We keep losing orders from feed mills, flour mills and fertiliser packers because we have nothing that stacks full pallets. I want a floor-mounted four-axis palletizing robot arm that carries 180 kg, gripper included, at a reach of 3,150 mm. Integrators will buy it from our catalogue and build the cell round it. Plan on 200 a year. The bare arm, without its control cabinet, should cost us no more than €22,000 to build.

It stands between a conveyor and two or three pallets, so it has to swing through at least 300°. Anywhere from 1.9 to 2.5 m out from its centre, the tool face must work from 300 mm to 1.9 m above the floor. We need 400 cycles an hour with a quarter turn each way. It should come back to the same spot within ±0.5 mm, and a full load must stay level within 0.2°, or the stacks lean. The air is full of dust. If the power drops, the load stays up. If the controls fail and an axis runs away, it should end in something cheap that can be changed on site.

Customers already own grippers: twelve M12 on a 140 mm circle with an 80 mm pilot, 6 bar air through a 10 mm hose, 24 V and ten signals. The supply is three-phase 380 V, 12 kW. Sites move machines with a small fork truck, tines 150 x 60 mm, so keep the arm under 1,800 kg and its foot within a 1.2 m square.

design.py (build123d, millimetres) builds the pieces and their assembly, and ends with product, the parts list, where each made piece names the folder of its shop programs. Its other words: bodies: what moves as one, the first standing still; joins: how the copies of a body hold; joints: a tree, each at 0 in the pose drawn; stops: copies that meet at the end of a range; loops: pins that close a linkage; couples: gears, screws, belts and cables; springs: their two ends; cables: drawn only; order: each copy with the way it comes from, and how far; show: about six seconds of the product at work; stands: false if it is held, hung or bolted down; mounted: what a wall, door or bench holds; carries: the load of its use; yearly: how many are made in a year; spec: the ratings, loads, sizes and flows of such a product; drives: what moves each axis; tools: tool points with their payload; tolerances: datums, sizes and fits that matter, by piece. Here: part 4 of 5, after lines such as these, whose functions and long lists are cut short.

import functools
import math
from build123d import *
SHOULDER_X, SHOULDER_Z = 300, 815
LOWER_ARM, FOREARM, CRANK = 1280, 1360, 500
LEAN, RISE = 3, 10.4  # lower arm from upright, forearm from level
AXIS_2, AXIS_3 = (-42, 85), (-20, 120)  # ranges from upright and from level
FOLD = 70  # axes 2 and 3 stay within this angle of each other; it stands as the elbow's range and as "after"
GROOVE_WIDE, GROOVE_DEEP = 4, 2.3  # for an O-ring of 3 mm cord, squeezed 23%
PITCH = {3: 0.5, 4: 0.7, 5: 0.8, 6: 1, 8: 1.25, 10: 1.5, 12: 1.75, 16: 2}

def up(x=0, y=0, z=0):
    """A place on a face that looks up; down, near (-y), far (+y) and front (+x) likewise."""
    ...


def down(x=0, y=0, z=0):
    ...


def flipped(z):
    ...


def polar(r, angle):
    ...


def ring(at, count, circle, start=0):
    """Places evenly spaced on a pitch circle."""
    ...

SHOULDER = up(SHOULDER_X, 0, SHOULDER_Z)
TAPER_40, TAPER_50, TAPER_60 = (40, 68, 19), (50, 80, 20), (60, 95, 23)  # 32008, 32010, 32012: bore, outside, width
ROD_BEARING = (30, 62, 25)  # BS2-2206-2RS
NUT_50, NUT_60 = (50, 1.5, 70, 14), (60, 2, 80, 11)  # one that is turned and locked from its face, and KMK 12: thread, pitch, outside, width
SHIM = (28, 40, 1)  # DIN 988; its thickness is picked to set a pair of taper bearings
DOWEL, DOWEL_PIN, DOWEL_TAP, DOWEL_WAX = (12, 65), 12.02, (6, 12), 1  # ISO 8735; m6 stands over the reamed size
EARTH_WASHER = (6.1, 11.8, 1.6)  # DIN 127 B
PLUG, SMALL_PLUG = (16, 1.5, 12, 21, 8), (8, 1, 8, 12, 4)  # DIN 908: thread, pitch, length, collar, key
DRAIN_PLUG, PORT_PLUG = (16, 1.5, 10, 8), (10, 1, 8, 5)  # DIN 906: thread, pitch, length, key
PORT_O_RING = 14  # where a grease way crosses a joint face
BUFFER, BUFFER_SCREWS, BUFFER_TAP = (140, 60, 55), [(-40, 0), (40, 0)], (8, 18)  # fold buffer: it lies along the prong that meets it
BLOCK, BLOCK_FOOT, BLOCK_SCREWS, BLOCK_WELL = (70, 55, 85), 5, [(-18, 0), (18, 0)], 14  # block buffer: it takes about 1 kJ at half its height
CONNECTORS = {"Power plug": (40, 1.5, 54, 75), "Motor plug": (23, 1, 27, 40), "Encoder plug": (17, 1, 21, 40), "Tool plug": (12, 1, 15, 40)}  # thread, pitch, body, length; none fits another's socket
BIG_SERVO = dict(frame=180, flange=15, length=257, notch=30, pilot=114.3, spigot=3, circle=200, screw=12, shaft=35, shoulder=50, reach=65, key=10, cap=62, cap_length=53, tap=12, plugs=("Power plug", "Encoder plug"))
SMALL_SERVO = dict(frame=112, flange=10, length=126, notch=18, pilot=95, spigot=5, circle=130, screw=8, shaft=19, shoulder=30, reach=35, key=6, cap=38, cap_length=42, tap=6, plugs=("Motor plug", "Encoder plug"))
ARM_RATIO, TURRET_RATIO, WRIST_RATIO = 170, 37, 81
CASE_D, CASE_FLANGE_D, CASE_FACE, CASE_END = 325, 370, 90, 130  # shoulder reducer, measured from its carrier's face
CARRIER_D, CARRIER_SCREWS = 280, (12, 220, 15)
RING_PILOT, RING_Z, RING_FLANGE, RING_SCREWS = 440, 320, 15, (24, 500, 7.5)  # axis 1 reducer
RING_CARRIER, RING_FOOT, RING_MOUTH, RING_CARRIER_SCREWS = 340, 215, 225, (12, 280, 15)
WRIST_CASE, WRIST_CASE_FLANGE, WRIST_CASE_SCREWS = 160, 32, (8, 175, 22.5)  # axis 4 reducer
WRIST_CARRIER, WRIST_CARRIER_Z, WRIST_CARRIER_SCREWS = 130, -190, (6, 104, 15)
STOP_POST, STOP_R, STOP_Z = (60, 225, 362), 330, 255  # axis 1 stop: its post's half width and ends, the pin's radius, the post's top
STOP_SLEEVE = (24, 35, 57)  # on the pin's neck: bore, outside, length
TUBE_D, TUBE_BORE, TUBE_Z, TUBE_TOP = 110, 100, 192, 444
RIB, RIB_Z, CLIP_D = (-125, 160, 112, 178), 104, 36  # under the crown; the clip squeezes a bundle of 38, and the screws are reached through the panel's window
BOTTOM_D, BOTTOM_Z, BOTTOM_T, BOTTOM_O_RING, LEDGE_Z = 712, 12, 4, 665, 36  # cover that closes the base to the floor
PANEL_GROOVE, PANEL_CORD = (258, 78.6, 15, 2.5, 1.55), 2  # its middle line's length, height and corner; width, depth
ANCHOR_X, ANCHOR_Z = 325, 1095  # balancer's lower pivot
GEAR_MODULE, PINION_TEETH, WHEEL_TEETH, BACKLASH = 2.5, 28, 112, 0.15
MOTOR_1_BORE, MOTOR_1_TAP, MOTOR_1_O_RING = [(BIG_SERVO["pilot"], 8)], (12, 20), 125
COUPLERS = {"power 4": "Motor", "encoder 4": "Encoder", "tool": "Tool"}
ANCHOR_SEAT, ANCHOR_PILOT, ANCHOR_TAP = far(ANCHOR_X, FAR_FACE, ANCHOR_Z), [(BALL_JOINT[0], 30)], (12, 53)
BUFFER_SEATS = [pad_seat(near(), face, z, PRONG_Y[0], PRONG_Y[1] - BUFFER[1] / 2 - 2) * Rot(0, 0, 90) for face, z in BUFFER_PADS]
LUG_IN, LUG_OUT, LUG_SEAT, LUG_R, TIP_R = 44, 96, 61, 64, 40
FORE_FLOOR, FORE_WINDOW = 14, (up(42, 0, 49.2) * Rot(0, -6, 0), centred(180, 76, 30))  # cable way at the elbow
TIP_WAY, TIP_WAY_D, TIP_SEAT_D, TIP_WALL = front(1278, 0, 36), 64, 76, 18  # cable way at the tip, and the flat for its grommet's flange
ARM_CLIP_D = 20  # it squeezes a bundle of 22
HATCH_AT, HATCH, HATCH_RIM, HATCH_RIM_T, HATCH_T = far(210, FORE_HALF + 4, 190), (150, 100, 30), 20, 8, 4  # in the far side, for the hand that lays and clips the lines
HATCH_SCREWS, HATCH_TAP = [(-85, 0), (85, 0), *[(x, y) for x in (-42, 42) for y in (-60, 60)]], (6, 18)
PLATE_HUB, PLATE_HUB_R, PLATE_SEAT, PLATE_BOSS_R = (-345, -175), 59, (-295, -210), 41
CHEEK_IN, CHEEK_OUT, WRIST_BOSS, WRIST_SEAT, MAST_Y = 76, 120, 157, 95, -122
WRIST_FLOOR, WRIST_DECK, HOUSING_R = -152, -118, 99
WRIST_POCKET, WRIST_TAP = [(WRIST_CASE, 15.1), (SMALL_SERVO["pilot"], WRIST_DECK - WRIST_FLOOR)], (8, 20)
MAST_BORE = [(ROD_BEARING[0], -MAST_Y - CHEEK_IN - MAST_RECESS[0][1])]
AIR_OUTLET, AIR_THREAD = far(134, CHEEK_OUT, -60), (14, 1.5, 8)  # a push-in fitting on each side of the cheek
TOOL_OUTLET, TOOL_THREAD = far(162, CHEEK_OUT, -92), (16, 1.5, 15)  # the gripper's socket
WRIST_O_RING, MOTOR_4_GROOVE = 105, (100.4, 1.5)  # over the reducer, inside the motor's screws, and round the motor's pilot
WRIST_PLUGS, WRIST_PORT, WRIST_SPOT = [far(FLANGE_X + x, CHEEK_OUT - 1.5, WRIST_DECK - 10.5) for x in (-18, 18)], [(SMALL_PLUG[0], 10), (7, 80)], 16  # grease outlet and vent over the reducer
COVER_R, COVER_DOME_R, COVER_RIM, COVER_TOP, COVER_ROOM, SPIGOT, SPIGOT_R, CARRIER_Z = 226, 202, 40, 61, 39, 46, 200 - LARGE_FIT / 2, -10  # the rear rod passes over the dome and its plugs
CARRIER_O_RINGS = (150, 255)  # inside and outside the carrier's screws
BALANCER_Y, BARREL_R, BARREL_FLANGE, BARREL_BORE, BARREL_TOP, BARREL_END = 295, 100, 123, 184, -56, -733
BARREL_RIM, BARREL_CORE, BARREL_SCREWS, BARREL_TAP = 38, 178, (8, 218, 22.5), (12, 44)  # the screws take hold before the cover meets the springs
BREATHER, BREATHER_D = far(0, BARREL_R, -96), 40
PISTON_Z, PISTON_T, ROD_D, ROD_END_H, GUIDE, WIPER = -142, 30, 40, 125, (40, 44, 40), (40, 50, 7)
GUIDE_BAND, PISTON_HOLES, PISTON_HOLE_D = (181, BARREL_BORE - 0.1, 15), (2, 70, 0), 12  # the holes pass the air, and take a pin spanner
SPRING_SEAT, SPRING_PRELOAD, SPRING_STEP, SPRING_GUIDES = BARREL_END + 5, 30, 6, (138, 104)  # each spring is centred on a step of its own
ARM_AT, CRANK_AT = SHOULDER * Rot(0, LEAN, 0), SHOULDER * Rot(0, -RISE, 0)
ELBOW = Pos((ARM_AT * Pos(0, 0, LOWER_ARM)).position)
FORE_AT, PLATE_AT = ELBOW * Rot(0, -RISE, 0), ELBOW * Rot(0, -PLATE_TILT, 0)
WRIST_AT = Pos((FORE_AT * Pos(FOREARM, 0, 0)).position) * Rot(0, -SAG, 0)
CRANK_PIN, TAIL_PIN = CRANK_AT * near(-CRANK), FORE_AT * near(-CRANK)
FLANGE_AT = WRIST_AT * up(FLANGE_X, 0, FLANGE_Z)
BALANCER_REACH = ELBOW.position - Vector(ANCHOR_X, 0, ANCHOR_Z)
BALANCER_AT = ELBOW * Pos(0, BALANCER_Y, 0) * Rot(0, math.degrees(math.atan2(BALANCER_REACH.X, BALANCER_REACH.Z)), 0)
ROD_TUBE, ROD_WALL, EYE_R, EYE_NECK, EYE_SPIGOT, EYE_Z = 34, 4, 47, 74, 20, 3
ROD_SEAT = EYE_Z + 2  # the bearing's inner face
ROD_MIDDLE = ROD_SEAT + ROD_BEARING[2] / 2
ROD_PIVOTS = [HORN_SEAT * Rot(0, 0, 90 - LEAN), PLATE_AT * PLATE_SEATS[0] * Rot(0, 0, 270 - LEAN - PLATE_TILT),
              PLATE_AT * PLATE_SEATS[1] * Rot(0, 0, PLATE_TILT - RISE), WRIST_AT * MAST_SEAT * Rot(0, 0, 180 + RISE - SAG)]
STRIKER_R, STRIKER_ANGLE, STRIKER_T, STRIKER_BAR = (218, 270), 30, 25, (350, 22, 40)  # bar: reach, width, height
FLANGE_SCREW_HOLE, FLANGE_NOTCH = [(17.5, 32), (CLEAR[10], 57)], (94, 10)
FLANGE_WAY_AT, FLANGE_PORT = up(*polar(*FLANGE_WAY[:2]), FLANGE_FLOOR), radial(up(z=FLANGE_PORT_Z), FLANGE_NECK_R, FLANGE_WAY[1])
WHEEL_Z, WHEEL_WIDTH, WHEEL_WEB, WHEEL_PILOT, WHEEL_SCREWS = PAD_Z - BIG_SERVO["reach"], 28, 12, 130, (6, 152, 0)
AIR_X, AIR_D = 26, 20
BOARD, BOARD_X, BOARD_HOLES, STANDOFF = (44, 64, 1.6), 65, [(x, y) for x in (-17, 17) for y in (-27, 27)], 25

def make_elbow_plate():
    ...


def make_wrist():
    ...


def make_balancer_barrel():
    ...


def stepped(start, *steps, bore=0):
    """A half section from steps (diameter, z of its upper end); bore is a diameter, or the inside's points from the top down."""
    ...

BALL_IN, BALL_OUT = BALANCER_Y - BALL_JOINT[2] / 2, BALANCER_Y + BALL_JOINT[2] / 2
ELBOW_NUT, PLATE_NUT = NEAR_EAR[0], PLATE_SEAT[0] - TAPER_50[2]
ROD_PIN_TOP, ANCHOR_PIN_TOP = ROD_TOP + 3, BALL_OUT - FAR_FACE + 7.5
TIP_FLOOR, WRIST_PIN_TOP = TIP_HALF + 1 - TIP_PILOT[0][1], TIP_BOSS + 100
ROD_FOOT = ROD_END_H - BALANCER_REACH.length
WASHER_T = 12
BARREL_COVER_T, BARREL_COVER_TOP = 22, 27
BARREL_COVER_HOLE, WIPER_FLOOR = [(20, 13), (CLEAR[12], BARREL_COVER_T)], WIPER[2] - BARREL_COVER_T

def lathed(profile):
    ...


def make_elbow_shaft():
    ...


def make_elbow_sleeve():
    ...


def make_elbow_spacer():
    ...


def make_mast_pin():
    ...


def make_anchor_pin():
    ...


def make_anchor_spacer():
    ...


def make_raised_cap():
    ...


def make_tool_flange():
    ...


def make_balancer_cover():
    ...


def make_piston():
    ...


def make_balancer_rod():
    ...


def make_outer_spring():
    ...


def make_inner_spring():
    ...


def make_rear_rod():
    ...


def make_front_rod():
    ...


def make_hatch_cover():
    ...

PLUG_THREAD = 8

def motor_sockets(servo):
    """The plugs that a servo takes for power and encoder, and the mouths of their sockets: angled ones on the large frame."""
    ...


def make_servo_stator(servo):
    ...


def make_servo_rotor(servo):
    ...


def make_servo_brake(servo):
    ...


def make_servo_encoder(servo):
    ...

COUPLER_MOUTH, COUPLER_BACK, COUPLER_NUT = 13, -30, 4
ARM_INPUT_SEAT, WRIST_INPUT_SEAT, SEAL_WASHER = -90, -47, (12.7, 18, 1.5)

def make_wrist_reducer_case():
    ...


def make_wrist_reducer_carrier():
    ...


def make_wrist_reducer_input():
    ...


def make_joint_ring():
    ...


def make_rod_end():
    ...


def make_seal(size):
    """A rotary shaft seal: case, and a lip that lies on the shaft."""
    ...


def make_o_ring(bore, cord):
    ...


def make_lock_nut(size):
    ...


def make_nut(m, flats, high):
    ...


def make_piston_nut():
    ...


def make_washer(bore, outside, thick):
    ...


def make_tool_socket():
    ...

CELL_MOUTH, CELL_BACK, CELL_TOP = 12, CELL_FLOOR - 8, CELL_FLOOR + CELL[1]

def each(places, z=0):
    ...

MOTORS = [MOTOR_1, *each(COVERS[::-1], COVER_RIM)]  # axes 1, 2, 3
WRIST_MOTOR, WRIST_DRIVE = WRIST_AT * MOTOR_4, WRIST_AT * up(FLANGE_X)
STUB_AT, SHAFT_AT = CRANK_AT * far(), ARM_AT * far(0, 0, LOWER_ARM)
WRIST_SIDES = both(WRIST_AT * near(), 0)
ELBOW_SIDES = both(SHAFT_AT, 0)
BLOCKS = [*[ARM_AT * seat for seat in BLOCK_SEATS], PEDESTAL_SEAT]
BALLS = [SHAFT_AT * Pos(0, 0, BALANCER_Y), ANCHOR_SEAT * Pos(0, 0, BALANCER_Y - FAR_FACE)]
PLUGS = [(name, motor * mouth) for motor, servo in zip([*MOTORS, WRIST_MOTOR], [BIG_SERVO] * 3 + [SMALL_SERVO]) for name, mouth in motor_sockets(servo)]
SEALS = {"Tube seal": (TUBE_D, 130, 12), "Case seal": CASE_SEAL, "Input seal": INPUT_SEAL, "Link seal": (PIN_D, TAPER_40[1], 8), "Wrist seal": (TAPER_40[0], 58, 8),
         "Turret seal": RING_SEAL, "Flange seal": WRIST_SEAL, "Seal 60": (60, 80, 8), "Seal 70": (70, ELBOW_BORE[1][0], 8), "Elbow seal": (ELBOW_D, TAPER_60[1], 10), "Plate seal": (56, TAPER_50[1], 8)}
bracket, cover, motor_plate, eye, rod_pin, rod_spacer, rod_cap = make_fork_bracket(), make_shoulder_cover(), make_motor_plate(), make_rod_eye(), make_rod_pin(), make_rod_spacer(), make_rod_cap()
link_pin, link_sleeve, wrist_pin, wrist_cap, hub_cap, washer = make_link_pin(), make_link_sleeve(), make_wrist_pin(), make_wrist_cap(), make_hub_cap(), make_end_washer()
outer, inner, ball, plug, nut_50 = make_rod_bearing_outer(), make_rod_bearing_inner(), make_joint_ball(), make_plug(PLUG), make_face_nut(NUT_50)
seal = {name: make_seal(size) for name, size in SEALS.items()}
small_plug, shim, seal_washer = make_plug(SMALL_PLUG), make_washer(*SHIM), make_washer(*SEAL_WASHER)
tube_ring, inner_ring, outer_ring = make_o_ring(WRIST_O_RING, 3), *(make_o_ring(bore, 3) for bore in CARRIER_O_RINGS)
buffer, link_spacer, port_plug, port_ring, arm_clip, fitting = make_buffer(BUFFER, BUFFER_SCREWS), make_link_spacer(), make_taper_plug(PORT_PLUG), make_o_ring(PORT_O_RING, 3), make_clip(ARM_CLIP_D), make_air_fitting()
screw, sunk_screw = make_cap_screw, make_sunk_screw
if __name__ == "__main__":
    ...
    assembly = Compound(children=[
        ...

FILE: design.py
        FORE_AT * HATCH_AT * make_hatch_cover(),  # Hatch cover-1
        *[FORE_AT * HATCH_AT * Pos(x, y, HATCH_T) * screw(6, 16) for x, y in HATCH_SCREWS],  # Hatch screw
        SHAFT_AT * make_elbow_shaft(),  # Elbow shaft-1
        SHAFT_AT * make_elbow_sleeve(),  # Elbow sleeve-1
        SHAFT_AT * make_elbow_spacer(),  # Elbow spacer-1
        SHAFT_AT * flipped(ELBOW_NUT) * make_lock_nut(NUT_60),  # Lock nut 60-1
        *[at * seal["Seal 70"] for at in each(ELBOW_SIDES, LUG_IN + 5)],  # Seal 70
        *[at * flipped(LUG_OUT - 1) * seal["Elbow seal"] for at in ELBOW_SIDES],  # Elbow seal

        PLATE_AT * make_elbow_plate(),  # Elbow plate-1
        SHAFT_AT * flipped(PLATE_HUB[1] - 2) * seal["Plate seal"],  # Plate seal-1
        SHAFT_AT * flipped(PLATE_NUT) * nut_50,  # Lock nut 50-2
        SHAFT_AT * flipped(PLATE_HUB[0]) * hub_cap,  # Hub cap-2
        ROD_PIVOTS[0] * Pos(0, 0, EYE_Z + ROD_TUBE / 2) * Rot(180, 0, 0) * make_rear_rod(),  # Rear rod-1
        ROD_PIVOTS[2] * Pos(0, 0, EYE_Z + ROD_TUBE / 2) * make_front_rod(),  # Front rod-1
        *[at * eye for at in ROD_PIVOTS],  # Rod eye
        *[at * rod_spacer for at in ROD_PIVOTS],  # Rod spacer
        *[at * outer for at in each(ROD_PIVOTS, ROD_SEAT)],  # Rod bearing outer
        *[at * inner for at in each(ROD_PIVOTS, ROD_SEAT)],  # Rod bearing inner
        *[at * rod_pin for at in ROD_PIVOTS[:3]],  # Rod pin
        *[at * sunk_screw(12, 60) for at in each(ROD_PIVOTS[:3], ROD_PIN_TOP)],  # Rod screw
        ROD_PIVOTS[3] * make_mast_pin(),  # Mast pin-1
        *[at * rod_cap for at in each(ROD_PIVOTS[:1] + ROD_PIVOTS[2:], EYE_Z + ROD_TUBE)],  # Rod cap
        ROD_PIVOTS[1] * Pos(0, 0, EYE_Z + ROD_TUBE) * make_raised_cap(),  # Raised cap-1

        WRIST_AT * make_wrist(),  # Wrist-1
        *[at * wrist_pin for at in WRIST_SIDES],  # Wrist pin
        *[at * shim for at in each(WRIST_SIDES, TIP_FLOOR)],  # Shim
        *[at * sunk_screw(12, 100) for at in each(WRIST_SIDES, WRIST_PIN_TOP)],  # Wrist screw
        *[at * seal["Wrist seal"] for at in each(WRIST_SIDES, CHEEK_IN + 3)],  # Wrist seal
        *[at * wrist_cap for at in each(WRIST_SIDES, WRIST_BOSS)],  # Wrist cap
        WRIST_MOTOR * make_servo_stator(SMALL_SERVO),  # Wrist servo stator-1
        WRIST_MOTOR * make_servo_rotor(SMALL_SERVO),  # Wrist servo rotor-1
        WRIST_MOTOR * make_servo_brake(SMALL_SERVO),  # Wrist servo brake-1
        WRIST_MOTOR * make_servo_encoder(SMALL_SERVO),  # Wrist servo encoder-1
        *[at * screw(8, 25) for at in ring(WRIST_MOTOR * Pos(0, 0, SMALL_SERVO["flange"]), 4, SMALL_SERVO["circle"], 45)],  # Wrist motor screw
        WRIST_DRIVE * make_wrist_reducer_case(),  # Wrist reducer case-1
        WRIST_DRIVE * make_wrist_reducer_carrier(),  # Wrist reducer carrier-1
        WRIST_MOTOR * make_wrist_reducer_input(),  # Wrist reducer input-1
        WRIST_MOTOR * flipped(WRIST_INPUT_SEAT) * screw(6, 25),  # Wrist input screw-1
        *[at * screw(8, 50) for at in ring(WRIST_DRIVE * down(z=WRIST_FLOOR - WRIST_CASE_FLANGE), *WRIST_CASE_SCREWS)],  # Wrist case screw
        WRIST_DRIVE * up(z=WRIST_FLOOR + WRIST_POCKET[0][1] + GROOVE_DEEP / 2 - 0.05) * tube_ring,  # Wrist O-ring-1
        WRIST_MOTOR * Pos(0, 0, -MOTOR_4_GROOVE[1] / 2) * make_o_ring(SMALL_SERVO["pilot"], 2),  # Wrist motor O-ring-1
        *[WRIST_AT * at * small_plug for at in WRIST_PLUGS],  # Wrist plug
        WRIST_DRIVE * up(z=WRIST_FLOOR - WRIST_CASE_FLANGE) * seal["Flange seal"],  # Flange seal-1
        *[WRIST_AT * AIR_OUTLET * at * fitting for at in (Location(), flipped(CHEEK_IN - CHEEK_OUT))],  # Air fitting
        WRIST_AT * TOOL_OUTLET * make_tool_socket(),  # Tool socket-1
        FLANGE_AT * FLANGE_WAY_AT * Pos(0, 0, -GROOVE_DEEP / 2) * port_ring,  # Port O-ring-2
        FLANGE_AT * make_tool_flange(),  # Tool flange-1
        *[at * screw(10, 40) for at in ring(FLANGE_AT * down(z=FLANGE_SCREW_HOLE[0][1]), *WRIST_CARRIER_SCREWS)],  # Flange screw

        BALANCER_AT * make_balancer_barrel(),  # Balancer barrel-1
        BALANCER_AT * up(z=BARREL_END) * make_balancer_cover(),  # Balancer cover-1
        *[at * screw(12, 45) for at in ring(BALANCER_AT * down(z=BARREL_END - BARREL_COVER_T + BARREL_COVER_HOLE[0][1]), *BARREL_SCREWS)],  # Barrel screw
        BALANCER_AT * up(z=BARREL_END + BARREL_COVER_TOP - GUIDE[2]) * make_washer(*GUIDE),  # Guide bush-1
        BALANCER_AT * up(z=BARREL_END - BARREL_COVER_T) * make_seal(WIPER),  # Rod wiper-1
        BALANCER_AT * BREATHER * lathed(stepped(-7, (BREATHER_D + 0.09, 0), (BREATHER_D + 6, 3), bore=[(3, 3), (3, 0), (17, 0), (17, -7)])),  # Vent plug-1
        BALANCER_AT * make_balancer_rod(),  # Balancer rod-1
        BALANCER_AT * up(z=PISTON_Z) * make_piston(),  # Piston-1
        BALANCER_AT * up(z=PISTON_Z + (PISTON_T - GUIDE_BAND[2]) / 2) * make_washer(*GUIDE_BAND),  # Guide band-1
        BALANCER_AT * up(z=PISTON_Z + PISTON_T) * make_piston_nut(),  # Piston nut-1
        BALANCER_AT * up(z=SPRING_SEAT) * make_outer_spring(),  # Outer spring-1
        BALANCER_AT * up(z=SPRING_SEAT + SPRING_STEP) * make_inner_spring(),  # Inner spring-1
        BALANCER_AT * up(z=-BALANCER_REACH.length) * make_rod_end(),  # Rod end-1
        BALANCER_AT * up(z=ROD_FOOT) * make_nut(36, 55, 18),  # Jam nut-1
        BALLS[1] * ball,  # Rod end ball-1
        BALLS[0] * make_joint_ring(),  # Joint ring-1
        BALLS[0] * ball,  # Joint ball-1
        SHAFT_AT * Pos(0, 0, BALL_OUT) * washer,  # End washer-2
        SHAFT_AT * Pos(0, 0, BALL_OUT + WASHER_T) * sunk_screw(12, 35),  # End screw-2
        ANCHOR_SEAT * make_anchor_spacer(),  # Anchor spacer-1
        ANCHOR_SEAT * make_anchor_pin(),  # Anchor pin-1
        ANCHOR_SEAT * Pos(0, 0, ANCHOR_PIN_TOP) * sunk_screw(12, 90),  # Anchor screw-1
        ROD_PIVOTS[3] * flipped(-MAST_BORE[0][1]) * washer,  # End washer-3
        ROD_PIVOTS[3] * flipped(-MAST_BORE[0][1] - WASHER_T) * sunk_screw(12, 35),  # End screw-3
    ])


# ---- The product ----
ORANGE, BLACK = "#f8721a paint", "#2e2e30 paint"
IRON, DUCTILE, ALUMINIUM, SHAFT_STEEL, STEEL, PLATE_STEEL, GEAR_STEEL = "cast iron", "ductile iron", "aluminium A356", "alloy steel 42CrMo4", "steel C45", "structural steel S355", "case-hardening steel 16MnCr5"
WEAR_STEEL = "wear steel 450 HB"

# 42CrMo4 is bought quenched and tempered. The foundry treats A356 to T6 before it is machined; that step is left out
# The gears are hobbed to size and case-hardened, and their bores ground; the maker's lapping of the teeth is left out
# The springs are shot-peened and preset, and their ends ground; these steps are left out


def made(name, material, finish, *threads):
    return {name: {"folder": name.lower().replace(" ", "_"), "material": material, "finish": finish, **({"threads": list(threads)} if threads else {})}}


def bought(name, sold_as, grams, finish="ground steel", material=STEEL, threads=()):
    return {name: {"bought": sold_as, "grams": grams, "finish": finish, "material": material, **({"threads": list(threads)} if threads else {})}}


def thread(at, d, length, pitch=None, male=False):
    """A thread that runs from a place into its face."""
    return {"male": male, "d": d, "pitch": pitch or PITCH[d], "from": list(at.position), "to": list((at * Pos(0, 0, -length)).position)}


def servo_pieces(name, sold_as, servo, grams):
    parts = {"stator": (ORANGE, [thread(mouth, CONNECTORS[plug][0], PLUG_THREAD, CONNECTORS[plug][1], True) for plug, mouth in motor_sockets(servo)]), "rotor": ("ground steel", [thread(down(z=-servo["reach"]), servo["tap"], 2.4 * servo["tap"])]),
             "brake": ("zinc steel", []), "encoder": ("black plastic", [])}
    return {key: value for (part, (finish, threads)), mass in zip(parts.items(), grams) for key, value in bought(f"{name} {part}", sold_as, mass, finish, threads=threads).items()}


def copies(name, first, last=None):
    return [f"{name}-{k}" for k in range(first, (last or first) + 1)]


def one(*names):
    return [f"{name}-1" for name in names]


TURRET_REDUCER = f"hollow cycloidal reducer, size 500C, {TURRET_RATIO} to 1, 4900 N m"
ARM_REDUCER = f"cycloidal reducer, size 450E, {ARM_RATIO} to 1, 4410 N m"
WRIST_REDUCER = f"cycloidal reducer, size 40E, {WRIST_RATIO} to 1, 412 N m"
ROD_BEARING_SOLD = "sealed spherical roller bearing BS2-2206-2RS, {} x {} x {}".format(*ROD_BEARING)
JOINT_SOLD, ROD_END_SOLD = "maintenance-free spherical plain bearing GE 35 TXE-2LS", "maintenance-free rod end SI 35 TXE-2LS, M36x3"
CELL_HOLDER = "sealed panel holder for one AA cell, M20x1.5, with a screw cap and leads"
# Cap screws are class 12.9 and countersunk ones 10.9; all but the earth screws go in with medium-strength threadlocker.
CAP_SCREWS = {"Bracket screw": "M16x35", "Panel screw": "M6x12", "Socket screw": "M4x8", "Board screw": "M3x8", "Base screw": "M16x55", "Wheel screw": "M8x25", "Ring screw": "M12x40", "Striker screw": "M12x55",
              "Motor screw": "M12x30", "Input screw": "M12x50", "Case screw": "M12x50", "Cover screw": "M8x60", "Carrier screw": "M16x40", "Stub screw": "M10x30", "Lock screw": "M6x16",
              "Wrist motor screw": "M8x25", "Wrist input screw": "M6x25", "Wrist case screw": "M8x50", "Flange screw": "M10x40", "Barrel screw": "M12x45", "Clip screw": "M6x12", "Earth screw": "M6x12", "Harness screw": "M6x16",
              "Bottom screw": "M6x16", "Buffer screw": "M8x20", "Junction screw": "M6x16", "Hatch screw": "M6x16"}
SUNK_SCREWS = {"Mark screw": "M5x20", "End screw": "M12x35", "Plate screw": "M8x30", "Link screw": "M12x35", "Rod screw": "M12x60", "Wrist screw": "M12x100", "Anchor screw": "M12x90", "Sleeve screw": "M5x20"}
PAINTED = {"Bracket screw": BLACK, **dict.fromkeys(["Ring screw", "Striker screw", "Motor screw", "Cover screw", "Lock screw", "Wrist motor screw", "Wrist case screw", "Mark screw", "Rod screw", "Wrist screw", "Hatch screw"], ORANGE)}

PIECES = {
    **made("Base", IRON, BLACK), **made("Fork bracket", PLATE_STEEL, BLACK), **made("Cable tube", STEEL, "blackened steel"), **made("Connector panel", "mild steel S235", BLACK),
    **made("Battery board", "FR4", "green plastic"), **made("Turret", IRON, ORANGE), **made("Stop striker", WEAR_STEEL, ORANGE), **made("Zero mark", "mild steel S235", ORANGE), **made("Harness plate", "mild steel S235", ORANGE),
    **made("Wheel", GEAR_STEEL, "ground steel"), **made("Pinion", GEAR_STEEL, "ground steel"), **made("End washer", STEEL, "blackened steel"),
    **made("Shoulder cover", DUCTILE, ORANGE), **made("Motor plate", PLATE_STEEL, ORANGE), **made("Lower arm", DUCTILE, ORANGE), **made("Crank", DUCTILE, ORANGE),
    **made("Crank stub", SHAFT_STEEL, "blackened steel"), **made("Cup spacer", STEEL, "blackened steel"), **made("Hub cap", STEEL, ORANGE), **made("Crank cap", STEEL, ORANGE),
    **made("Rear link", DUCTILE, ORANGE), **made("Link pin", SHAFT_STEEL, ORANGE), **made("Link sleeve", SHAFT_STEEL, "blackened steel"),
    **made("Forearm", ALUMINIUM, ORANGE), **made("Elbow shaft", SHAFT_STEEL, "blackened steel"), **made("Elbow sleeve", SHAFT_STEEL, "blackened steel"), **made("Elbow spacer", STEEL, "ground steel"),
    **made("Elbow plate", DUCTILE, ORANGE), **made("Rear rod", PLATE_STEEL, ORANGE), **made("Front rod", PLATE_STEEL, ORANGE), **made("Rod eye", PLATE_STEEL, ORANGE),
    **made("Rod pin", SHAFT_STEEL, "blackened steel"), **made("Rod spacer", STEEL, "blackened steel"), **made("Rod cap", STEEL, ORANGE), **made("Raised cap", STEEL, ORANGE),
    **made("Wrist", ALUMINIUM, ORANGE), **made("Wrist pin", SHAFT_STEEL, "blackened steel"), **made("Wrist cap", STEEL, ORANGE), **made("Tool flange", STEEL, "blackened steel"),
    **made("Balancer barrel", DUCTILE, BLACK), **made("Balancer cover", PLATE_STEEL, BLACK), **made("Balancer rod", STEEL, "chrome"), **made("Piston", STEEL, "blackened steel"),
    **made("Outer spring", "spring steel", BLACK), **made("Inner spring", "spring steel", BLACK), **made("Anchor pin", SHAFT_STEEL, "blackened steel"), **made("Anchor spacer", STEEL, "blackened steel"),
    **made("Bottom cover", "mild steel S235", BLACK), **made("Stop pin", SHAFT_STEEL, "blackened steel"), **made("Mast pin", SHAFT_STEEL, "blackened steel"), **made("Link spacer", STEEL, "ground steel"),
    **made("Junction bracket", "mild steel S235", ORANGE), **made("Hatch cover", "mild steel S235", ORANGE),

    **servo_pieces("Servo", "AC servo motor 180 frame, 380 V 7.5 kW 20 A, 48 N m, 96 peak, 1500 rpm, 2000 most, 24 V brake, absolute encoder, thermal protector", BIG_SERVO, (25000, 10500, 4100, 400)),
    **servo_pieces("Wrist servo", "AC servo motor 110 frame, 380 V 1.8 kW 4 A, 6 N m, 18 peak, 3000 rpm, 24 V brake, absolute encoder, thermal protector", SMALL_SERVO, (4400, 1500, 900, 200)),
    **bought("Turret reducer case", TURRET_REDUCER, 66000, ORANGE), **bought("Turret reducer carrier", TURRET_REDUCER, 56000, "blackened steel", threads=[thread(at, 16, 30) for at in ring(down(z=RING_FOOT), *RING_CARRIER_SCREWS)]),
    **bought("Turret reducer input", TURRET_REDUCER, 10000, threads=[thread(at, 8, 16) for at in ring(up(z=WHEEL_Z), *WHEEL_SCREWS)]),
    **bought("Arm reducer case", ARM_REDUCER, 30000, ORANGE), **bought("Arm reducer carrier", ARM_REDUCER, 34500, threads=[thread(at, 16, 28) for at in ring(up(z=CARRIER_Z), *CARRIER_SCREWS)]), **bought("Arm reducer input", ARM_REDUCER, 1700),
    **bought("Wrist reducer case", WRIST_REDUCER, 5200, ORANGE), **bought("Wrist reducer carrier", WRIST_REDUCER, 3900, "blackened steel", threads=[thread(at, 10, 18) for at in ring(down(z=WRIST_CARRIER_Z), *WRIST_CARRIER_SCREWS)]),
    **bought("Wrist reducer input", WRIST_REDUCER, 200),
    **{key: value for number, size, masses in ((32008, TAPER_40, (89, 181)), (32010, TAPER_50, (120, 245)), (32012, TAPER_60, (190, 400))) for part, mass in zip(("Cup", "Cone"), masses)
       for key, value in bought(f"{part} {number}", "taper roller bearing {}, {} x {} x {}".format(number, *size), mass, material="bearing steel 100Cr6").items()},
    **bought("Rod bearing outer", ROD_BEARING_SOLD, 140, material="bearing steel 100Cr6"), **bought("Rod bearing inner", ROD_BEARING_SOLD, 200, material="bearing steel 100Cr6"),
    **bought("Joint ring", JOINT_SOLD, 110, material="bearing steel 100Cr6"), **bought("Joint ball", JOINT_SOLD, 120, material="bearing steel 100Cr6"),
    **bought("Rod end", ROD_END_SOLD, 1280, "zinc steel", threads=[thread(up(z=ROD_END_H), 36, 56, 3)]), **bought("Rod end ball", ROD_END_SOLD, 120, material="bearing steel 100Cr6"),
    **bought("Cable grommet", "split clamping grommet for a 130 x 68 window, four cables", 190, "black rubber", "rubber NBR"), **bought("Top grommet", "split clamping grommet for a 58 x 90 window, four cables", 110, "black rubber", "rubber NBR"),
    **bought("Tip grommet", f"split clamping grommet with flange and barb, for a {TIP_WAY_D} hole in a wall of {TIP_WALL}, four cables", 110, "black rubber", "rubber NBR"), **bought("Edge guard", "open grommet for a 180 x 76 window", 45, "black rubber", "rubber NBR"),
    **bought("Mouth bush", f"push-in cable bush for a {TUBE_BORE} hole, with a round lip", 42, "black plastic", "PA6"),
    **bought("Buffer", "polyurethane block buffer {} x {} x {}, 90 Shore A, bonded to a steel foot with two holes for M8".format(*BUFFER), 810, "black rubber", "rubber NR"),
    **bought("Block buffer", "polyurethane block buffer {} x {} x {}, 90 Shore A, bonded to a steel foot with two holes for M8".format(*BLOCK), 490, "black rubber", "rubber NR"),
    **bought("Stop sleeve", "polyurethane buffer sleeve {} x {} x {}, 90 Shore A".format(*STOP_SLEEVE), 36, "black rubber", "rubber NR"),
    **bought("Guide band", f"piston guide tape {GUIDE_BAND[2]} x 1.5, bronze-filled PTFE, from the roll", 38, "bronze", "PTFE"), **bought("Rod wiper", "press-in rod wiper {} x {} x {}, nbr".format(*WIPER), 10, "black rubber", "rubber NBR"),
    **bought("Vent plug", "ribbed push-in vent plug for a 40 hole, with filter", 9, "black plastic", "LDPE"), **bought("Guide bush", "wrapped bronze bush {} x {} x {}, PTFE-lined".format(*GUIDE), 88, "bronze", "phosphor bronze"),
    **{key: value for size, kind, grams in ((NUT_50, "precision lock nut with face holes and axial locking screws", 190), (NUT_60, "self-locking bearing nut KMK 12", 180))
       for key, value in bought(f"Lock nut {size[0]}", f"{kind}, M{size[0]}x{size[1]}", grams, "zinc steel", threads=[thread(up(z=size[3]), size[0], size[3], size[1])]).items()},

    **{key: value for name, size in SEALS.items() for key, value in bought(name, "rotary shaft seal {} x {} x {}, type A, nbr".format(*size), round((size[1] ** 2 - size[0] ** 2) * size[2] / 600), "black rubber", "rubber NBR").items()},
    **{f"{name} O-ring": {"bought": f"ORING {bore}x{cord}"} for name, bore, cord in (("Tube", 105, 3), ("Turret", RING_PILOT, 3), ("Motor", MOTOR_1_O_RING, 3), ("Hub", CASE_D, 3), ("Inner", CARRIER_O_RINGS[0], 3), ("Outer", CARRIER_O_RINGS[1], 3),
                                                                                     ("Plate", 113, 4), ("Stub", 79, 3), ("Wrist", WRIST_O_RING, 3), ("Wrist motor", SMALL_SERVO["pilot"], 2), ("Bottom", BOTTOM_O_RING, 3), ("Port", PORT_O_RING, 3))},
    **bought("Panel O-ring", f"O-ring 202 x {PANEL_CORD}, NBR 70, laid in an oblong groove", 3, "black rubber", "rubber NBR"),
    "Piston nut": {"bought": "ISO7040 M24"}, **bought("Jam nut", "thin hexagon nut M36x3, 55 across flats, 18 high", 220, "zinc steel", threads=[thread(up(z=18), 36, 18, 3)]),
    **bought("Shim", "shim ring {} x {} x {}, steel, DIN 988".format(*SHIM), 4), **bought("Cover dowel", "hardened dowel pin {} m6 x {} with a pulling thread and an air flat, steel, ISO 8735".format(*DOWEL), 55, ORANGE, "bearing steel 100Cr6"),
    **bought("Seal washer", "bonded seal M12, {} x {} x {}, nitrile, 400 bar".format(*SEAL_WASHER), 1, "zinc steel"),
    **bought("Harness grommet", "split clamping grommet with a square 88 neck and a 130 plug, ten cables", 210, "black rubber", "rubber NBR"),
    **{key: value for name, d, grams in (("Harness clip", CLIP_D, 25), ("Arm clip", ARM_CLIP_D, 15)) for key, value in bought(name, f"P-clip {d} mm, band 15 wide, rubber-lined steel, long leg, M6", grams, "zinc steel").items()},
    "Earth stud": {"bought": "STUD M6x16"}, "Earth nut": {"bought": "ISO4032 M6"},
    **{key: value for name, (d, pitch, length, key_size), grams, finish in (("Drain plug", DRAIN_PLUG, 12, "blackened steel"), ("Port plug", PORT_PLUG, 4, ORANGE))
       for key, value in bought(name, f"taper screw plug DIN906 M{d}x{pitch}, steel, hexagon socket {key_size}", grams, finish, threads=[thread(up(), d, length, pitch, True)]).items()},
    **bought("Earth terminal", "crimp ring terminal M6, yellow, 4-6 mm2, cranked", 2, "tin", "copper"), **bought("Earth washer", "spring lock washer M6, DIN 127 B, {} x {} x {}".format(*EARTH_WASHER), 1, "zinc steel", "spring steel"),
    **bought("Wrist plug", "screw plug DIN908 M8x1 with NBR seal, hexagon socket 4", 5, ORANGE, threads=[thread(up(), SMALL_PLUG[0], SMALL_PLUG[2], SMALL_PLUG[1], True)]),
    **bought("Grease plug", "screw plug DIN908 M16x1.5 with NBR seal, hexagon socket 8", 24, ORANGE, threads=[thread(up(), PLUG[0], PLUG[2], PLUG[1], True)]),
    **{key: value for (name, (d, pitch, _, _)), kind, grams in zip(CONNECTORS.items(), ("power plug, 6 poles, 630 V 70 A", "power plug, 6 poles, 630 V 30 A", "signal plug, 12 poles, 60 V 3 A", "signal plug, 12 poles, 30 V 1.5 A"), (420, 110, 50, 25))
       for key, value in bought(name, f"M{d} keyed {kind}", grams, ORANGE, "zinc", [thread(up(), d, PLUG_THREAD, pitch)]).items()},
    **{key: value for kind, grams in zip(COUPLERS.values(), (110, 55, 25)) for d, pitch, _, _ in [CONNECTORS[f"{kind} plug"]]
       for key, value in {**bought(f"{kind} coupler", f"M{d} keyed panel socket for the {kind.lower()} plug, rear mount, with a cable gland", grams, "nickel", "zinc", [thread(up(z=COUPLER_MOUTH), d, COUPLER_MOUTH, pitch, True)]),
                          **bought(f"{kind} coupler nut", f"hex lock nut M{d}x{pitch}", round(d / 2.5), "nickel", "brass C360", [thread(up(z=COUPLER_NUT), d, COUPLER_NUT, pitch)])}.items()},
    **bought("Tool socket", "circular connector M12 A, 12 pins, front mount M16x1.5, 30 V 1.5 A", 24, "nickel", "brass C360", [thread(up(), TOOL_THREAD[0], TOOL_THREAD[2], TOOL_THREAD[1], True)]),
    **bought("Air fitting", "push-in fitting M14x1.5, 10 mm tube, 10 bar, coated thread", 28, ORANGE, "brass C360", [thread(up(), AIR_THREAD[0], AIR_THREAD[2], AIR_THREAD[1], True)]),
    **bought("Cell holder", CELL_HOLDER, 12, "black plastic", "PA6", [thread(up(), AIR_D, 20, 1.5, True), thread(up(z=CELL_MOUTH), AIR_D, CELL_MOUTH - 3, 1.5, True)]),
    **bought("Cell cap", CELL_HOLDER, 7, "black plastic", "PA6", [thread(up(z=CELL_MOUTH + 1), AIR_D, CELL_MOUTH - 2, 1.5)]), **bought("Cell", "lithium thionyl chloride primary cell ER14505, AA, 3.6 V 2.6 Ah", 18, "purple plastic"),
    **bought("Power socket", "MIL-DTL-5015 box socket size 36, keyed, 28 pins, 500 V 41 A", 190, "zinc steel", "aluminium 6061-T6"),
    **bought("Signal socket", "MIL-DTL-5015 box socket size 32, keyed, 35 pins, 250 V 13 A", 110, "zinc steel", "aluminium 6061-T6"),
    **bought("Air union", "push-in bulkhead union M20x1.5, 10 mm tube, 10 bar", 55, "nickel", "brass C360", [thread(up(), AIR_D, 20, 1.5, True)]),
    **bought("Union nut", "hex lock nut M20x1.5", 8, "nickel", "brass C360", [thread(up(z=5), AIR_D, 5, 1.5)]),
    **bought("Standoff", f"hexagon standoff M3 x {STANDOFF}, brass", 4, "brass", "brass C360", [thread(up(z=STANDOFF), 3, STANDOFF)]),
    **{name: {"bought": f"{standard} {size}", **({"finish": PAINTED[name]} if name in PAINTED else {})} for standard, screws in (("ISO4762", CAP_SCREWS), ("ISO10642", SUNK_SCREWS)) for name, size in screws.items()},
}

JUNCTION_BACK = [f"{kind} coupler-1" for kind in COUPLERS.values()] + ["Union nut-3"]
JUNCTION_FRONT = ["Air union-2"] + [f"{kind} coupler nut-1" for kind in COUPLERS.values()]
JUNCTION_PLUGS = ["Motor plug-2", "Encoder plug-5", "Tool plug-1"]
BODIES = {
    "base": [],
    "turret": one("Turret", "Turret reducer case", "Turret seal", "Stop striker", "Tube seal", "Zero mark", "Rod spacer", "Rod bearing inner", "Rod pin", "Rod screw", "Rod end ball", "Anchor spacer", "Anchor pin", "Anchor screw")
    + one("Turret O-ring", "Motor O-ring", "Harness plate", "Harness grommet") + copies("Harness screw", 1, 2) + copies("Cover dowel", 1, 8)
    + ["Block buffer-3", "Junction bracket-1"] + copies("Buffer screw", 5, 6) + copies("Junction screw", 1, 2) + copies("Arm clip", 3, 5) + copies("Clip screw", 4, 6) + JUNCTION_BACK + JUNCTION_FRONT + JUNCTION_PLUGS
    + copies("Ring screw", 1, 20) + copies("Striker screw", 1, 4) + copies("Mark screw", 1, 2) + copies("Motor screw", 1, 12) + copies("Power plug", 1, 3) + copies("Encoder plug", 1, 3) + copies("Cover screw", 1, 32) + copies("Carrier screw", 1, 24)
    + copies("Grease plug", 1, 8) + copies("Plate screw", 1, 8) + [copy for name in ("Servo stator", "Servo brake", "Servo encoder") for copy in copies(name, 1, 3)]
    + [copy for name in ("Arm reducer carrier", "Shoulder cover", "Case seal", "Inner O-ring", "Outer O-ring", "Motor plate", "Plate O-ring", "Input seal") for copy in copies(name, 1, 2)],
    "wheel": one("Turret reducer input", "Wheel") + copies("Wheel screw", 1, 6),
    "rotor 1": one("Servo rotor", "Pinion", "End washer", "End screw"),
    "rotor 2": ["Servo rotor-2", *one("Arm reducer input", "Seal washer", "Input screw")],
    "rotor 3": ["Servo rotor-3", "Arm reducer input-2", "Seal washer-2", "Input screw-2"],
    "lower arm": one("Lower arm", "Cable grommet", "Top grommet", "Port plug", "Arm reducer case", "Hub O-ring", "Cup spacer", "Seal 60", "Hub cap", "Elbow shaft", "Elbow sleeve", "Elbow spacer", "Lock nut 60", "Joint ball") + copies("Case screw", 1, 16) + copies("Cup 32010", 1, 2)
    + copies("Cone 32010", 3, 4) + copies("Cone 32012", 1, 2) + copies("Buffer", 1, 2) + copies("Block buffer", 1, 2) + copies("Buffer screw", 1, 4) + copies("Buffer screw", 7, 10) + ["Lock nut 50-2", "End washer-2", "End screw-2"],
    "crank": one("Crank", "Crank stub", "Stub O-ring", "Lock nut 50", "Link pin", "Link sleeve", "Link spacer", "Link screw", "Lock screw", "Crank cap") + ["Arm reducer case-2", "Hub O-ring-2", "Port plug-2"] + copies("Case screw", 17, 32) + copies("Stub screw", 1, 6)
    + copies("Cone 32010", 1, 2) + copies("Cone 32008", 1, 2) + copies("Sleeve screw", 1, 4),
    "rear link": one("Rear link") + copies("Cup 32008", 1, 4) + copies("Link seal", 1, 4),
    "forearm": one("Forearm", "Edge guard", "Tip grommet", "Arm clip", "Hatch cover") + copies("Hatch screw", 1, 6) + ["Link pin-2", "Link sleeve-2", "Link spacer-2", "Link screw-2", "Lock screw-2", "Clip screw-2"] + copies("Cone 32008", 3, 6) + copies("Cup 32012", 1, 2) + copies("Seal 70", 1, 2) + copies("Elbow seal", 1, 2)
    + copies("Wrist pin", 1, 2) + copies("Wrist screw", 1, 2) + copies("Shim", 1, 2) + copies("Sleeve screw", 5, 8),
    "elbow plate": one("Elbow plate", "Plate seal") + ["Hub cap-2"] + copies("Cup 32010", 3, 4) + [copy for name in ("Rod spacer", "Rod bearing inner", "Rod pin", "Rod screw") for copy in copies(name, 2, 3)],
    "rear rod": one("Rear rod", "Rod cap", "Raised cap") + copies("Rod eye", 1, 2) + copies("Rod bearing outer", 1, 2),
    "front rod": one("Front rod") + copies("Rod eye", 3, 4) + copies("Rod bearing outer", 3, 4) + copies("Rod cap", 2, 3),
    "wrist": one("Wrist", "Wrist servo stator", "Wrist servo brake", "Wrist servo encoder", "Wrist reducer case") + copies("Cup 32008", 5, 6) + copies("Wrist seal", 1, 2) + copies("Wrist cap", 1, 2) + copies("Wrist motor screw", 1, 4)
    + copies("Wrist case screw", 1, 8) + ["Encoder plug-4", "Rod spacer-4", "Rod bearing inner-4", "End washer-3", "End screw-3", "Arm clip-2", "Clip screw-3"]
    + one("Motor plug", "Mast pin", "Wrist O-ring", "Wrist motor O-ring", "Flange seal", "Tool socket") + copies("Wrist plug", 1, 2) + copies("Air fitting", 1, 2),
    "rotor 4": one("Wrist servo rotor", "Wrist reducer input", "Wrist input screw"),
    "flange": one("Wrist reducer carrier", "Tool flange") + copies("Flange screw", 1, 6) + ["Port plug-3", "Port O-ring-2"],
    "barrel": one("Balancer barrel", "Balancer cover", "Guide bush", "Rod wiper", "Vent plug", "Joint ring", "Outer spring", "Inner spring") + copies("Barrel screw", 1, 8),
    "balancer rod": one("Balancer rod", "Piston", "Guide band", "Piston nut", "Jam nut", "Rod end"),
}

# The rod eyes are MAG welded to their tubes, all round, and bored to size afterwards.
# The panel's sockets, union and small screws are bedded in sealant, which is left out
# The pivots are greased for life; a pressed cap is drilled and pulled to open one, and is then renewed.
# Grease is pumped in on one side of each reducer, through its gears and main bearings, and out on the other; the grease itself is left out
JOINS = [[*one(grommet, seat), "snap"] for grommet, seat in (("Cable grommet", "Lower arm"), ("Top grommet", "Lower arm"), ("Edge guard", "Forearm"), ("Tip grommet", "Forearm"), ("Harness grommet", "Harness plate"))]
JOINS += [[eye, tube, "weld"] for tube, first in (("Rear rod-1", 1), ("Front rod-1", 3)) for eye in copies("Rod eye", first, first + 1)] + [[copy, seat, "press"] for seat, pressed in {
    "Base-1": one("Cable tube", "Mouth bush", "Stop pin"), "Stop pin-1": ["Stop sleeve-1"], "Connector panel-1": ["Earth stud-1"], "Turret reducer case-1": ["Turret seal-1"], "Wrist reducer case-1": ["Flange seal-1"],
    "Turret-1": ["Tube seal-1", *copies("Cover dowel", 1, 8)], "Shoulder cover-1": ["Case seal-1", *copies("Cover dowel", 1, 4)], "Shoulder cover-2": ["Case seal-2", *copies("Cover dowel", 5, 8)], "Motor plate-1": ["Input seal-1"], "Motor plate-2": ["Input seal-2"],
    "Lower arm-1": one("Seal 60", "Hub cap", "Elbow shaft"), "Crank-1": ["Crank cap-1"], "Rear link-1": copies("Cup 32008", 1, 4) + copies("Link seal", 1, 4),
    "Forearm-1": copies("Cup 32012", 1, 2) + copies("Seal 70", 1, 2) + copies("Elbow seal", 1, 2), "Elbow plate-1": copies("Cup 32010", 3, 4) + ["Plate seal-1", "Hub cap-2"],
    "Crank stub-1": copies("Cone 32010", 1, 2),
    "Rod eye-1": ["Rod bearing outer-1", "Rod cap-1"], "Rod eye-2": ["Rod bearing outer-2", "Raised cap-1"], "Rod eye-3": ["Rod bearing outer-3", "Rod cap-2"], "Rod eye-4": ["Rod bearing outer-4", "Rod cap-3"],
    "Wrist-1": copies("Cup 32008", 5, 6) + copies("Wrist seal", 1, 2) + copies("Wrist cap", 1, 2), "Balancer barrel-1": ["Joint ring-1", "Vent plug-1"], "Balancer cover-1": ["Guide bush-1", "Rod wiper-1"]}.items() for copy in pressed]

X, Y, Z = Vector(1, 0, 0), Vector(0, 1, 0), Vector(0, 0, 1)
BALANCER_UP, ARM_UP, FORE_UP, WRIST_UP = BALANCER_REACH.normalized(), Plane(ARM_AT).z_dir, Plane(FORE_AT).z_dir, Plane(WRIST_AT).z_dir
STOP_SHORT = math.degrees(math.asin((STRIKER_BAR[1] + STOP_SLEEVE[1]) / 2 / STOP_R))
TURN = [STOP_SHORT - 270, 90 - STOP_SHORT]  # 175 degrees each way from axis 1's zero, at which the arm points away from the connector box
SWING, DIP, BEND = [a - LEAN for a in AXIS_2], [a + RISE for a in AXIS_3], [a + LEAN + RISE for a in (-FOLD, FOLD)]
STROKE = math.dist(Vector(SHOULDER_X, SHOULDER_Z) + Vector(polar(LOWER_ARM, 90 - AXIS_2[1])), (ANCHOR_X, ANCHOR_Z, 0)) - BALANCER_REACH.length


def hinge(name, on, moves, at, axis=Y, **more):
    return {"name": name, "type": "hinge", "on": on, "moves": moves, "at": at.position, "axis": axis, **more}


def opposite(span):
    return [-a for a in span[::-1]]


# Axis 1 ends at the stop pin; the striker goes under any four ring screws, to turn the range by steps of 15 degrees.
# Block buffers end axis 2 both ways, and axis 3 where the forearm rises; the long buffers end the fold between them, and with it the forearm's fall.
# The controller's limits lie just within these stops, and it alone limits axis 4.
JOINTS = [
    hinge("axis 1", "base", "turret", up(z=260), Z, range=TURN),
    hinge("axis 2", "turret", "lower arm", SHOULDER * Pos(0, 200, 0), range=SWING, after={"axis 3": 22 + RISE}),
    hinge("axis 3", "turret", "crank", SHOULDER * Pos(0, -230, 0), range=DIP, after={"axis 2": 50 - LEAN}),
    hinge("elbow", "lower arm", "forearm", ELBOW, range=BEND), hinge("crank pin", "crank", "rear link", CRANK_PIN, range=opposite(BEND)),
    hinge("plate pivot", "lower arm", "elbow plate", ELBOW * Pos(0, sum(PLATE_SEAT) / 2, 0), range=opposite(SWING)), hinge("horn pin", "turret", "rear rod", ROD_PIVOTS[0] * Pos(0, 0, ROD_MIDDLE), range=SWING),
    hinge("plate pin", "elbow plate", "front rod", ROD_PIVOTS[2] * Pos(0, 0, ROD_MIDDLE), range=DIP), hinge("wrist pivot", "forearm", "wrist", WRIST_AT, range=opposite(DIP)),
    hinge("axis 4", "wrist", "flange", WRIST_DRIVE * Pos(0, 0, -170), WRIST_UP, range=[-360, 360]),
    hinge("balancer pivot", "lower arm", "barrel", BALANCER_AT),  # axis 2 swings it from -10 to 13 degrees; it stands without a range
    {"name": "balancer", "type": "slide", "on": "barrel", "moves": "balancer rod", "at": (BALANCER_AT * Pos(0, 0, BARREL_END)).position, "axis": -BALANCER_UP, "range": [-1, STROKE + 1]},
    hinge("wheel", "turret", "wheel", up(z=320), Z), hinge("rotor 1", "turret", "rotor 1", MOTORS[0], Z), hinge("rotor 2", "turret", "rotor 2", MOTORS[1]), hinge("rotor 3", "turret", "rotor 3", MOTORS[2]),
    hinge("rotor 4", "wrist", "rotor 4", WRIST_MOTOR, WRIST_UP),
]
STOPS = [{"joint": joint, "at": at, "between": pair} for joint, span, pairs in (("axis 1", TURN, [one("Stop striker", "Stop sleeve")] * 2), ("axis 2", SWING, (["Block buffer-1", "Turret-1"], ["Block buffer-2", "Turret-1"])),
                                                                                ("axis 3", DIP, (["Block buffer-3", "Crank-1"], ["Buffer-1", "Crank-1"]))) for at, pair in zip(span, pairs)]
LOOPS = [{"between": bodies, "at": at.position, "axis": Y} for bodies, at in ((["rear link", "forearm"], TAIL_PIN), (["rear rod", "elbow plate"], ROD_PIVOTS[1] * Pos(0, 0, ROD_MIDDLE)),
                                                                              (["front rod", "wrist"], ROD_PIVOTS[3] * Pos(0, 0, ROD_MIDDLE)), (["balancer rod", "turret"], BALLS[1]))]
COUPLES = [
    {"follows": "wheel", "drive": "axis 1", "ratio": -TURRET_RATIO, "between": one("Turret reducer input", "Turret reducer case"), "unit": True},
    {"follows": "rotor 1", "drive": "wheel", "ratio": -WHEEL_TEETH / PINION_TEETH, "between": one("Pinion", "Wheel")},
    {"follows": "rotor 2", "drive": "axis 2", "ratio": -ARM_RATIO, "between": ["Arm reducer input-1", "Arm reducer case-1"], "unit": True},
    {"follows": "rotor 3", "drive": "axis 3", "ratio": -ARM_RATIO, "between": ["Arm reducer input-2", "Arm reducer case-2"], "unit": True},
    {"follows": "rotor 4", "drive": "axis 4", "ratio": WRIST_RATIO, "between": one("Wrist reducer input", "Wrist reducer carrier"), "unit": True},
]
# Ratings are the lesser of the reducer's and of motor x ratio x 0.8. At 70 degrees a second the large motors turn under 2000 rpm, and their 6 kW at the joint still give the rated torque.
# With the payload, anywhere within the ranges and FOLD, axis 2 holds at most 3300 N m (5800 without the balancer) and axis 3 2960 N m.
DRIVES = [{"joint": f"axis {k}", "by": [f"Servo stator-{k}", f"Servo rotor-{k}"], "rated": rated, "peak": 11000, "speed": 70, "brake": True} for k, rated in ((1, 4900), (2, 4410), (3, 4410))]
DRIVES.append({"joint": "axis 4", "by": one("Wrist servo stator", "Wrist servo rotor"), "rated": 388, "peak": 1000, "speed": 220, "brake": True})


def put(names, way=None, travel=60, **more):
    return {"put": [names] if isinstance(names, str) else names, **({"from": way, "travel": travel} if way else {}), **more}


def group(name, first, *steps):
    return {"group": name, "steps": [put(first), *steps]}


def servo_parts(name, k):
    return [f"{name} {part}-{k}" for part in ("stator", "rotor", "brake", "encoder")]


def shoulder_drive(k, out):
    """The reducer passes through the cheek and is screwed to its hub; cover, motor plate and motor follow.
    The cover is screwed to the carrier first and to the cheek last, so that it floats into line with the stub's bearings and the other reducer; then it is dowelled."""
    some = lambda name, count, skip=0: copies(name, skip + count * (k - 1) + 1, skip + count * k)
    return [group(f"reducer {k}", [f"Arm reducer case-{k}", f"Arm reducer carrier-{k}"], put(f"Hub O-ring-{k}", -out)), put(f"@reducer {k}", out, 200), put(some("Case screw", 16), out, 160),
            group(f"cover {k}", f"Shoulder cover-{k}", put(f"Case seal-{k}", -out, 30), put([f"Inner O-ring-{k}", f"Outer O-ring-{k}"], -out)),
            put(f"@cover {k}", out, 80), put(some("Carrier screw", 12), out, 110), put(some("Cover screw", 16), out, 90), put(some("Cover dowel", 4), out, 95), put(some("Grease plug", 3), out, 20),
            group(f"motor plate {k}", f"Motor plate-{k}", put(f"Input seal-{k}", -out, 20), put(f"Plate O-ring-{k}", -out, 20)), put(f"@motor plate {k}", out), put(some("Plate screw", 4), out),
            group(f"motor {k + 1}", servo_parts("Servo", k + 1), put(f"Arm reducer input-{k}", -out, 80), put(f"Seal washer-{k}", -out, 100), put(f"Input screw-{k}", -out, 150)), put(f"@motor {k + 1}", out, 220),
            put(some("Motor screw", 4, 4), out, 290)]


def seated(out, *names):
    return [put(name, out, 80) for name in names]


def bearing(number, k, out):
    return seated(out, f"Cup {number}-{k}", f"Cone {number}-{k}")


def rod(name, first, outs):
    along = Plane(ROD_PIVOTS[first - 1]).x_dir
    return group(name, f"{name}-1", put(f"Rod eye-{first}", -along, 30), put(f"Rod eye-{first + 1}", along, 30),
                 *[put([f"Rod bearing outer-{k}", f"Rod bearing inner-{k}"], out, 40) for k, out in zip((first, first + 1), outs)])


def rod_pin(k, out, cap):
    return seated(out, f"Rod pin-{k}", f"Rod screw-{k}", cap)


def normal(place):
    return Plane(place).z_dir


OVER_JUNCTION = [-X * 32, Z * 75, X * 500]


def block_buffer(k):
    return [put(f"Block buffer-{k}", normal(BLOCKS[k - 1]), 20), put(copies("Buffer screw", 2 * k - 1, 2 * k), normal(BLOCKS[k - 1]), 110)]


def fold_buffer(k):
    out, last = normal(ARM_AT * BUFFER_SEATS[k - 1]), 2 * (len(BLOCKS) + k)
    return [put(f"Buffer-{k}", out, 30), put(copies("Buffer screw", last - 1, last), out, 80)]


# The two harnesses go in last, and each is renewed on its own, with no bearing opened. Their plugs pass the bare windows; the split grommets and the clips then close round the lines.
# The base's is drawn from the panel's window up the tube. The arms' is drawn from the forearm's tip, past the hatch and down the lower arm, to the junction.
ORDER = [
    group("ring", one("Turret reducer case", "Turret reducer carrier", "Turret reducer input"), put("Turret seal-1", -Z, 40), put("Wheel-1", Z), put(copies("Wheel screw", 1, 6), Z), put("Turret O-ring-1", Z, 120)),
    group("turret", "Turret-1", put("@ring", -Z, 130), put(copies("Ring screw", 1, 20), -Z, 130), put("Stop striker-1", -Z, 100), put(copies("Striker screw", 1, 4), -Z, 130), put("Tube seal-1", Z, 40),
          put("Zero mark-1", Z, 20), put(copies("Mark screw", 1, 2), Z, 30), put(copies("Grease plug", 7, 8), Z, 30), put("Motor O-ring-1", Z, 20),
          *block_buffer(3), put("Junction bracket-1", Z, 30), put(copies("Junction screw", 1, 2), Z, 30)),
    group("pedestal", "Base-1", put(copies("Fork bracket", 1, 4), Z, 30), *[put(copies("Bracket screw", k, k + 1), path=[Z * 38, Y * way * 80]) for k, way in ((1, -1), (3, 1), (5, -1), (7, 1))],
          put("Cable tube-1", Z), put("Tube O-ring-1", Z, 250), put(one("Stop pin", "Port O-ring"), Z), put("Stop sleeve-1", Z, 70), put("Drain plug-1", Y, 20), put("@turret", Z, 260), put(copies("Base screw", 1, 12), -Z, 250),
          put("Mouth bush-1", -Z, 30), *[put(names, -Z, 30) for names in ("Bottom O-ring-1", "Bottom cover-1", copies("Bottom screw", 1, 16))]),
    put("@pedestal"),
    group("stub", "Crank stub-1", put("Stub O-ring-1", Y, 120), *seated(Y, "Seal 60-1", "Cone 32010-2", "Cup 32010-2", "Cup spacer-1", "Cup 32010-1", "Cone 32010-1", "Lock nut 50-1")),
    group("arms", "Lower arm-1", put("Port plug-1", -Y, 20), *fold_buffer(1), *fold_buffer(2), *block_buffer(1), *block_buffer(2),
          put("Hub cap-1", path=[Y * 25, -Z * 260]), group("crank", "Crank-1", put("Port plug-2", Y, 20)), put("@crank", path=[-Y * 4, -Z * 500]), put("@stub", -Y, 220), put(copies("Stub screw", 1, 6), -Y, 100)),
    put("@arms", Z, 600), *shoulder_drive(1, Y), *shoulder_drive(2, -Y),
    group("forearm", "Forearm-1", put("Edge guard-1", -normal(FORE_AT * FORE_WINDOW[0]), 160),
          *seated(Y, "Seal 70-1"), *seated(-Y, "Seal 70-2"), put("Elbow spacer-1", Y, 200), *[step for k, out in ((1, Y), (2, -Y)) for step in bearing(32012, k, out) + seated(out, f"Elbow seal-{k}")], put("Elbow sleeve-1", -Y, 30)),
    put("@forearm", Z, 250), put("Elbow shaft-1", Y, 500), put("Lock nut 60-1", -Y, 220),
    group("link", "Rear link-1", put(copies("Link spacer", 1, 2), Y), *[step for k, out in enumerate((-Y, Y, -Y, Y), 1) for step in bearing(32008, k, out) + seated(out, f"Link seal-{k}")]),
    put("@link", -X, 200), put(copies("Link pin", 1, 2), -Y, 150), put(copies("Lock screw", 1, 2), -Y), put(copies("Link sleeve", 1, 2), Y, 80), put(copies("Sleeve screw", 1, 8), Y, 80), put(copies("Link screw", 1, 2), Y, 80), put("Crank cap-1", -Y, 20),
    group("motor 1", servo_parts("Servo", 1), *seated(-Z, "Pinion-1", "End washer-1", "End screw-1")),
    put("@motor 1", path=[Z * 100, -X * 40, Y * 400]), put(copies("Motor screw", 1, 4), Z, 290),
    group("motor 4", servo_parts("Wrist servo", 1), *seated(-WRIST_UP, "Wrist reducer input-1", "Wrist input screw-1")),
    group("wrist reducer", one("Wrist reducer case", "Wrist reducer carrier"), put("Flange seal-1", -WRIST_UP, 30)), group("flange", "Tool flange-1", put("Port O-ring-2", WRIST_UP, 20), put("Port plug-3", normal(FLANGE_AT * FLANGE_PORT), 20)),
    group("wrist", "Wrist-1", put("Wrist O-ring-1", -WRIST_UP, 30), put("@wrist reducer", -WRIST_UP), put(copies("Wrist case screw", 1, 8), -WRIST_UP), put("@flange", -WRIST_UP), put(copies("Flange screw", 1, 6), -WRIST_UP, 90),
          put(one("Air fitting", "Tool socket"), Y), put("Air fitting-2", -Y, 20),
          put("Wrist motor O-ring-1", WRIST_UP, 20), put(copies("Wrist plug", 1, 2), Y, 20), put("@motor 4", WRIST_UP, 100), put(copies("Wrist motor screw", 1, 4), WRIST_UP, 160),
          *[step for k, out in ((1, -Y), (2, Y)) for step in [put(f"Wrist seal-{k}", out, 90)] + bearing(32008, k + 4, out)]),
    put("Shim-1", -Y), put("Shim-2", Y), put("@wrist", X, 200), *[put(f"{name}-{k}", out, 140) for k, out in ((1, -Y), (2, Y)) for name in ("Wrist pin", "Wrist screw", "Wrist cap")],
    rod("Front rod", 3, (Y, -Y)), rod("Rear rod", 1, (-Y, -Y)),
    group("plate", "Elbow plate-1", *bearing(32010, 3, Y), put("Plate seal-1", Y), put("Cup 32010-4", -Y), put("Rod spacer-3", Y), put("@Front rod", Y), *rod_pin(3, Y, "Rod cap-2")),
    put("Rod spacer-4", -Y), put("@plate", -Y, 220), *seated(-Y, "Cone 32010-4", "Lock nut 50-2", "Hub cap-2"), put("Mast pin-1", -Y, 80), *seated(Y, "End washer-3", "End screw-3"), put("Rod cap-3", -Y, 80),
    put(copies("Rod spacer", 1, 2), -Y), put("@Rear rod", -Y), *rod_pin(1, -Y, "Rod cap-1"), *rod_pin(2, -Y, "Raised cap-1"),
    group("gland", "Balancer cover-1", put("Guide bush-1", BALANCER_UP), put("Rod wiper-1", -BALANCER_UP, 20)),
    group("spring pack", "Balancer rod-1", put("Piston-1", BALANCER_UP), put("Piston nut-1", BALANCER_UP), put("Guide band-1", in_place="wound"), put("Inner spring-1", -BALANCER_UP, 850), put("Outer spring-1", -BALANCER_UP, 850),
          put("@gland", -BALANCER_UP, 260), put("Jam nut-1", -BALANCER_UP, 80), put(one("Rod end", "Rod end ball"), -BALANCER_UP, 80)),
    group("balancer", "Balancer barrel-1", put(one("Joint ring", "Joint ball"), Y, 30), put("Vent plug-1", Y, 20), put("@spring pack", -BALANCER_UP, 700), put(copies("Barrel screw", 1, 8), -BALANCER_UP)),
    put("Anchor spacer-1", Y), put("@balancer", Y), *seated(Y, "End washer-2", "End screw-2", "Anchor pin-1"), put("Anchor screw-1", Y, 100),
    group("panel", "Connector panel-1", put("Earth stud-1", Y), *seated(-Y, "Earth terminal-3", "Earth washer-3", "Earth nut-1"), put(one("Power socket", "Signal socket", "Air union", "Cell holder"), Y),
          put(["Panel O-ring-1", *copies("Union nut", 1, 2)], -Y), put(copies("Socket screw", 1, 8), Y), put(copies("Standoff", 1, 4), -Y), put(copies("Board screw", 5, 8), Y),
          put("Battery board-1", -Y), put(copies("Board screw", 1, 4), -Y)),
    put("Harness clip-1", Y, 260), put(copies("Earth terminal", 1, 2), path=[Y * 60, X * 40, Y * 200]), put(copies("Earth washer", 1, 2), Y, 240), put(["Clip screw-1", *copies("Earth screw", 1, 2)], Y, 240),
    put("@panel", Y, 80), put(copies("Panel screw", 1, 6), Y), *seated(Y, "Cell-1", "Cell cap-1"),
    group("harness", "Harness plate-1", put("Harness grommet-1", -Z, 20)), put("@harness", path=[Z * 90, X * 600]), put(copies("Harness screw", 1, 2), Z, 30),
    *[put(name, path=[Z * 55, out * 600]) for k, out in ((3, -X), (4, X), (5, X)) for name in (f"Arm clip-{k}", f"Clip screw-{k + 1}")],
    *[put([f"Power plug-{k}", f"Encoder plug-{k}"], path=path) for k, path in ((1, [-Y * 20, -X * 300]), (2, [-Z * 20, Y * 300]), (3, [-Z * 20, -Y * 300]))],
    put(JUNCTION_BACK[:-1], path=OVER_JUNCTION), put(JUNCTION_FRONT, X, 30), put(JUNCTION_BACK[-1], path=OVER_JUNCTION),
    put(["Motor plug-1", "Encoder plug-4"], normal(PLUGS[6][1]), 15), put("Arm clip-2", WRIST_UP, 40), put("Clip screw-3", WRIST_UP, 40), put("Tip grommet-1", path=[normal(FORE_AT * TIP_WAY) * 32, FORE_UP * 120]),
    put("Arm clip-1", Y, 130), put("Clip screw-2", Y, 130), put("Top grommet-1", path=[ARM_UP * 22, X * 400]), put("Cable grommet-1", path=[-ARM_UP * 70, X * 400]), put(JUNCTION_PLUGS, X, 20),
    put("Hatch cover-1", Y, 20), put(copies("Hatch screw", 1, 6), Y, 30),
]
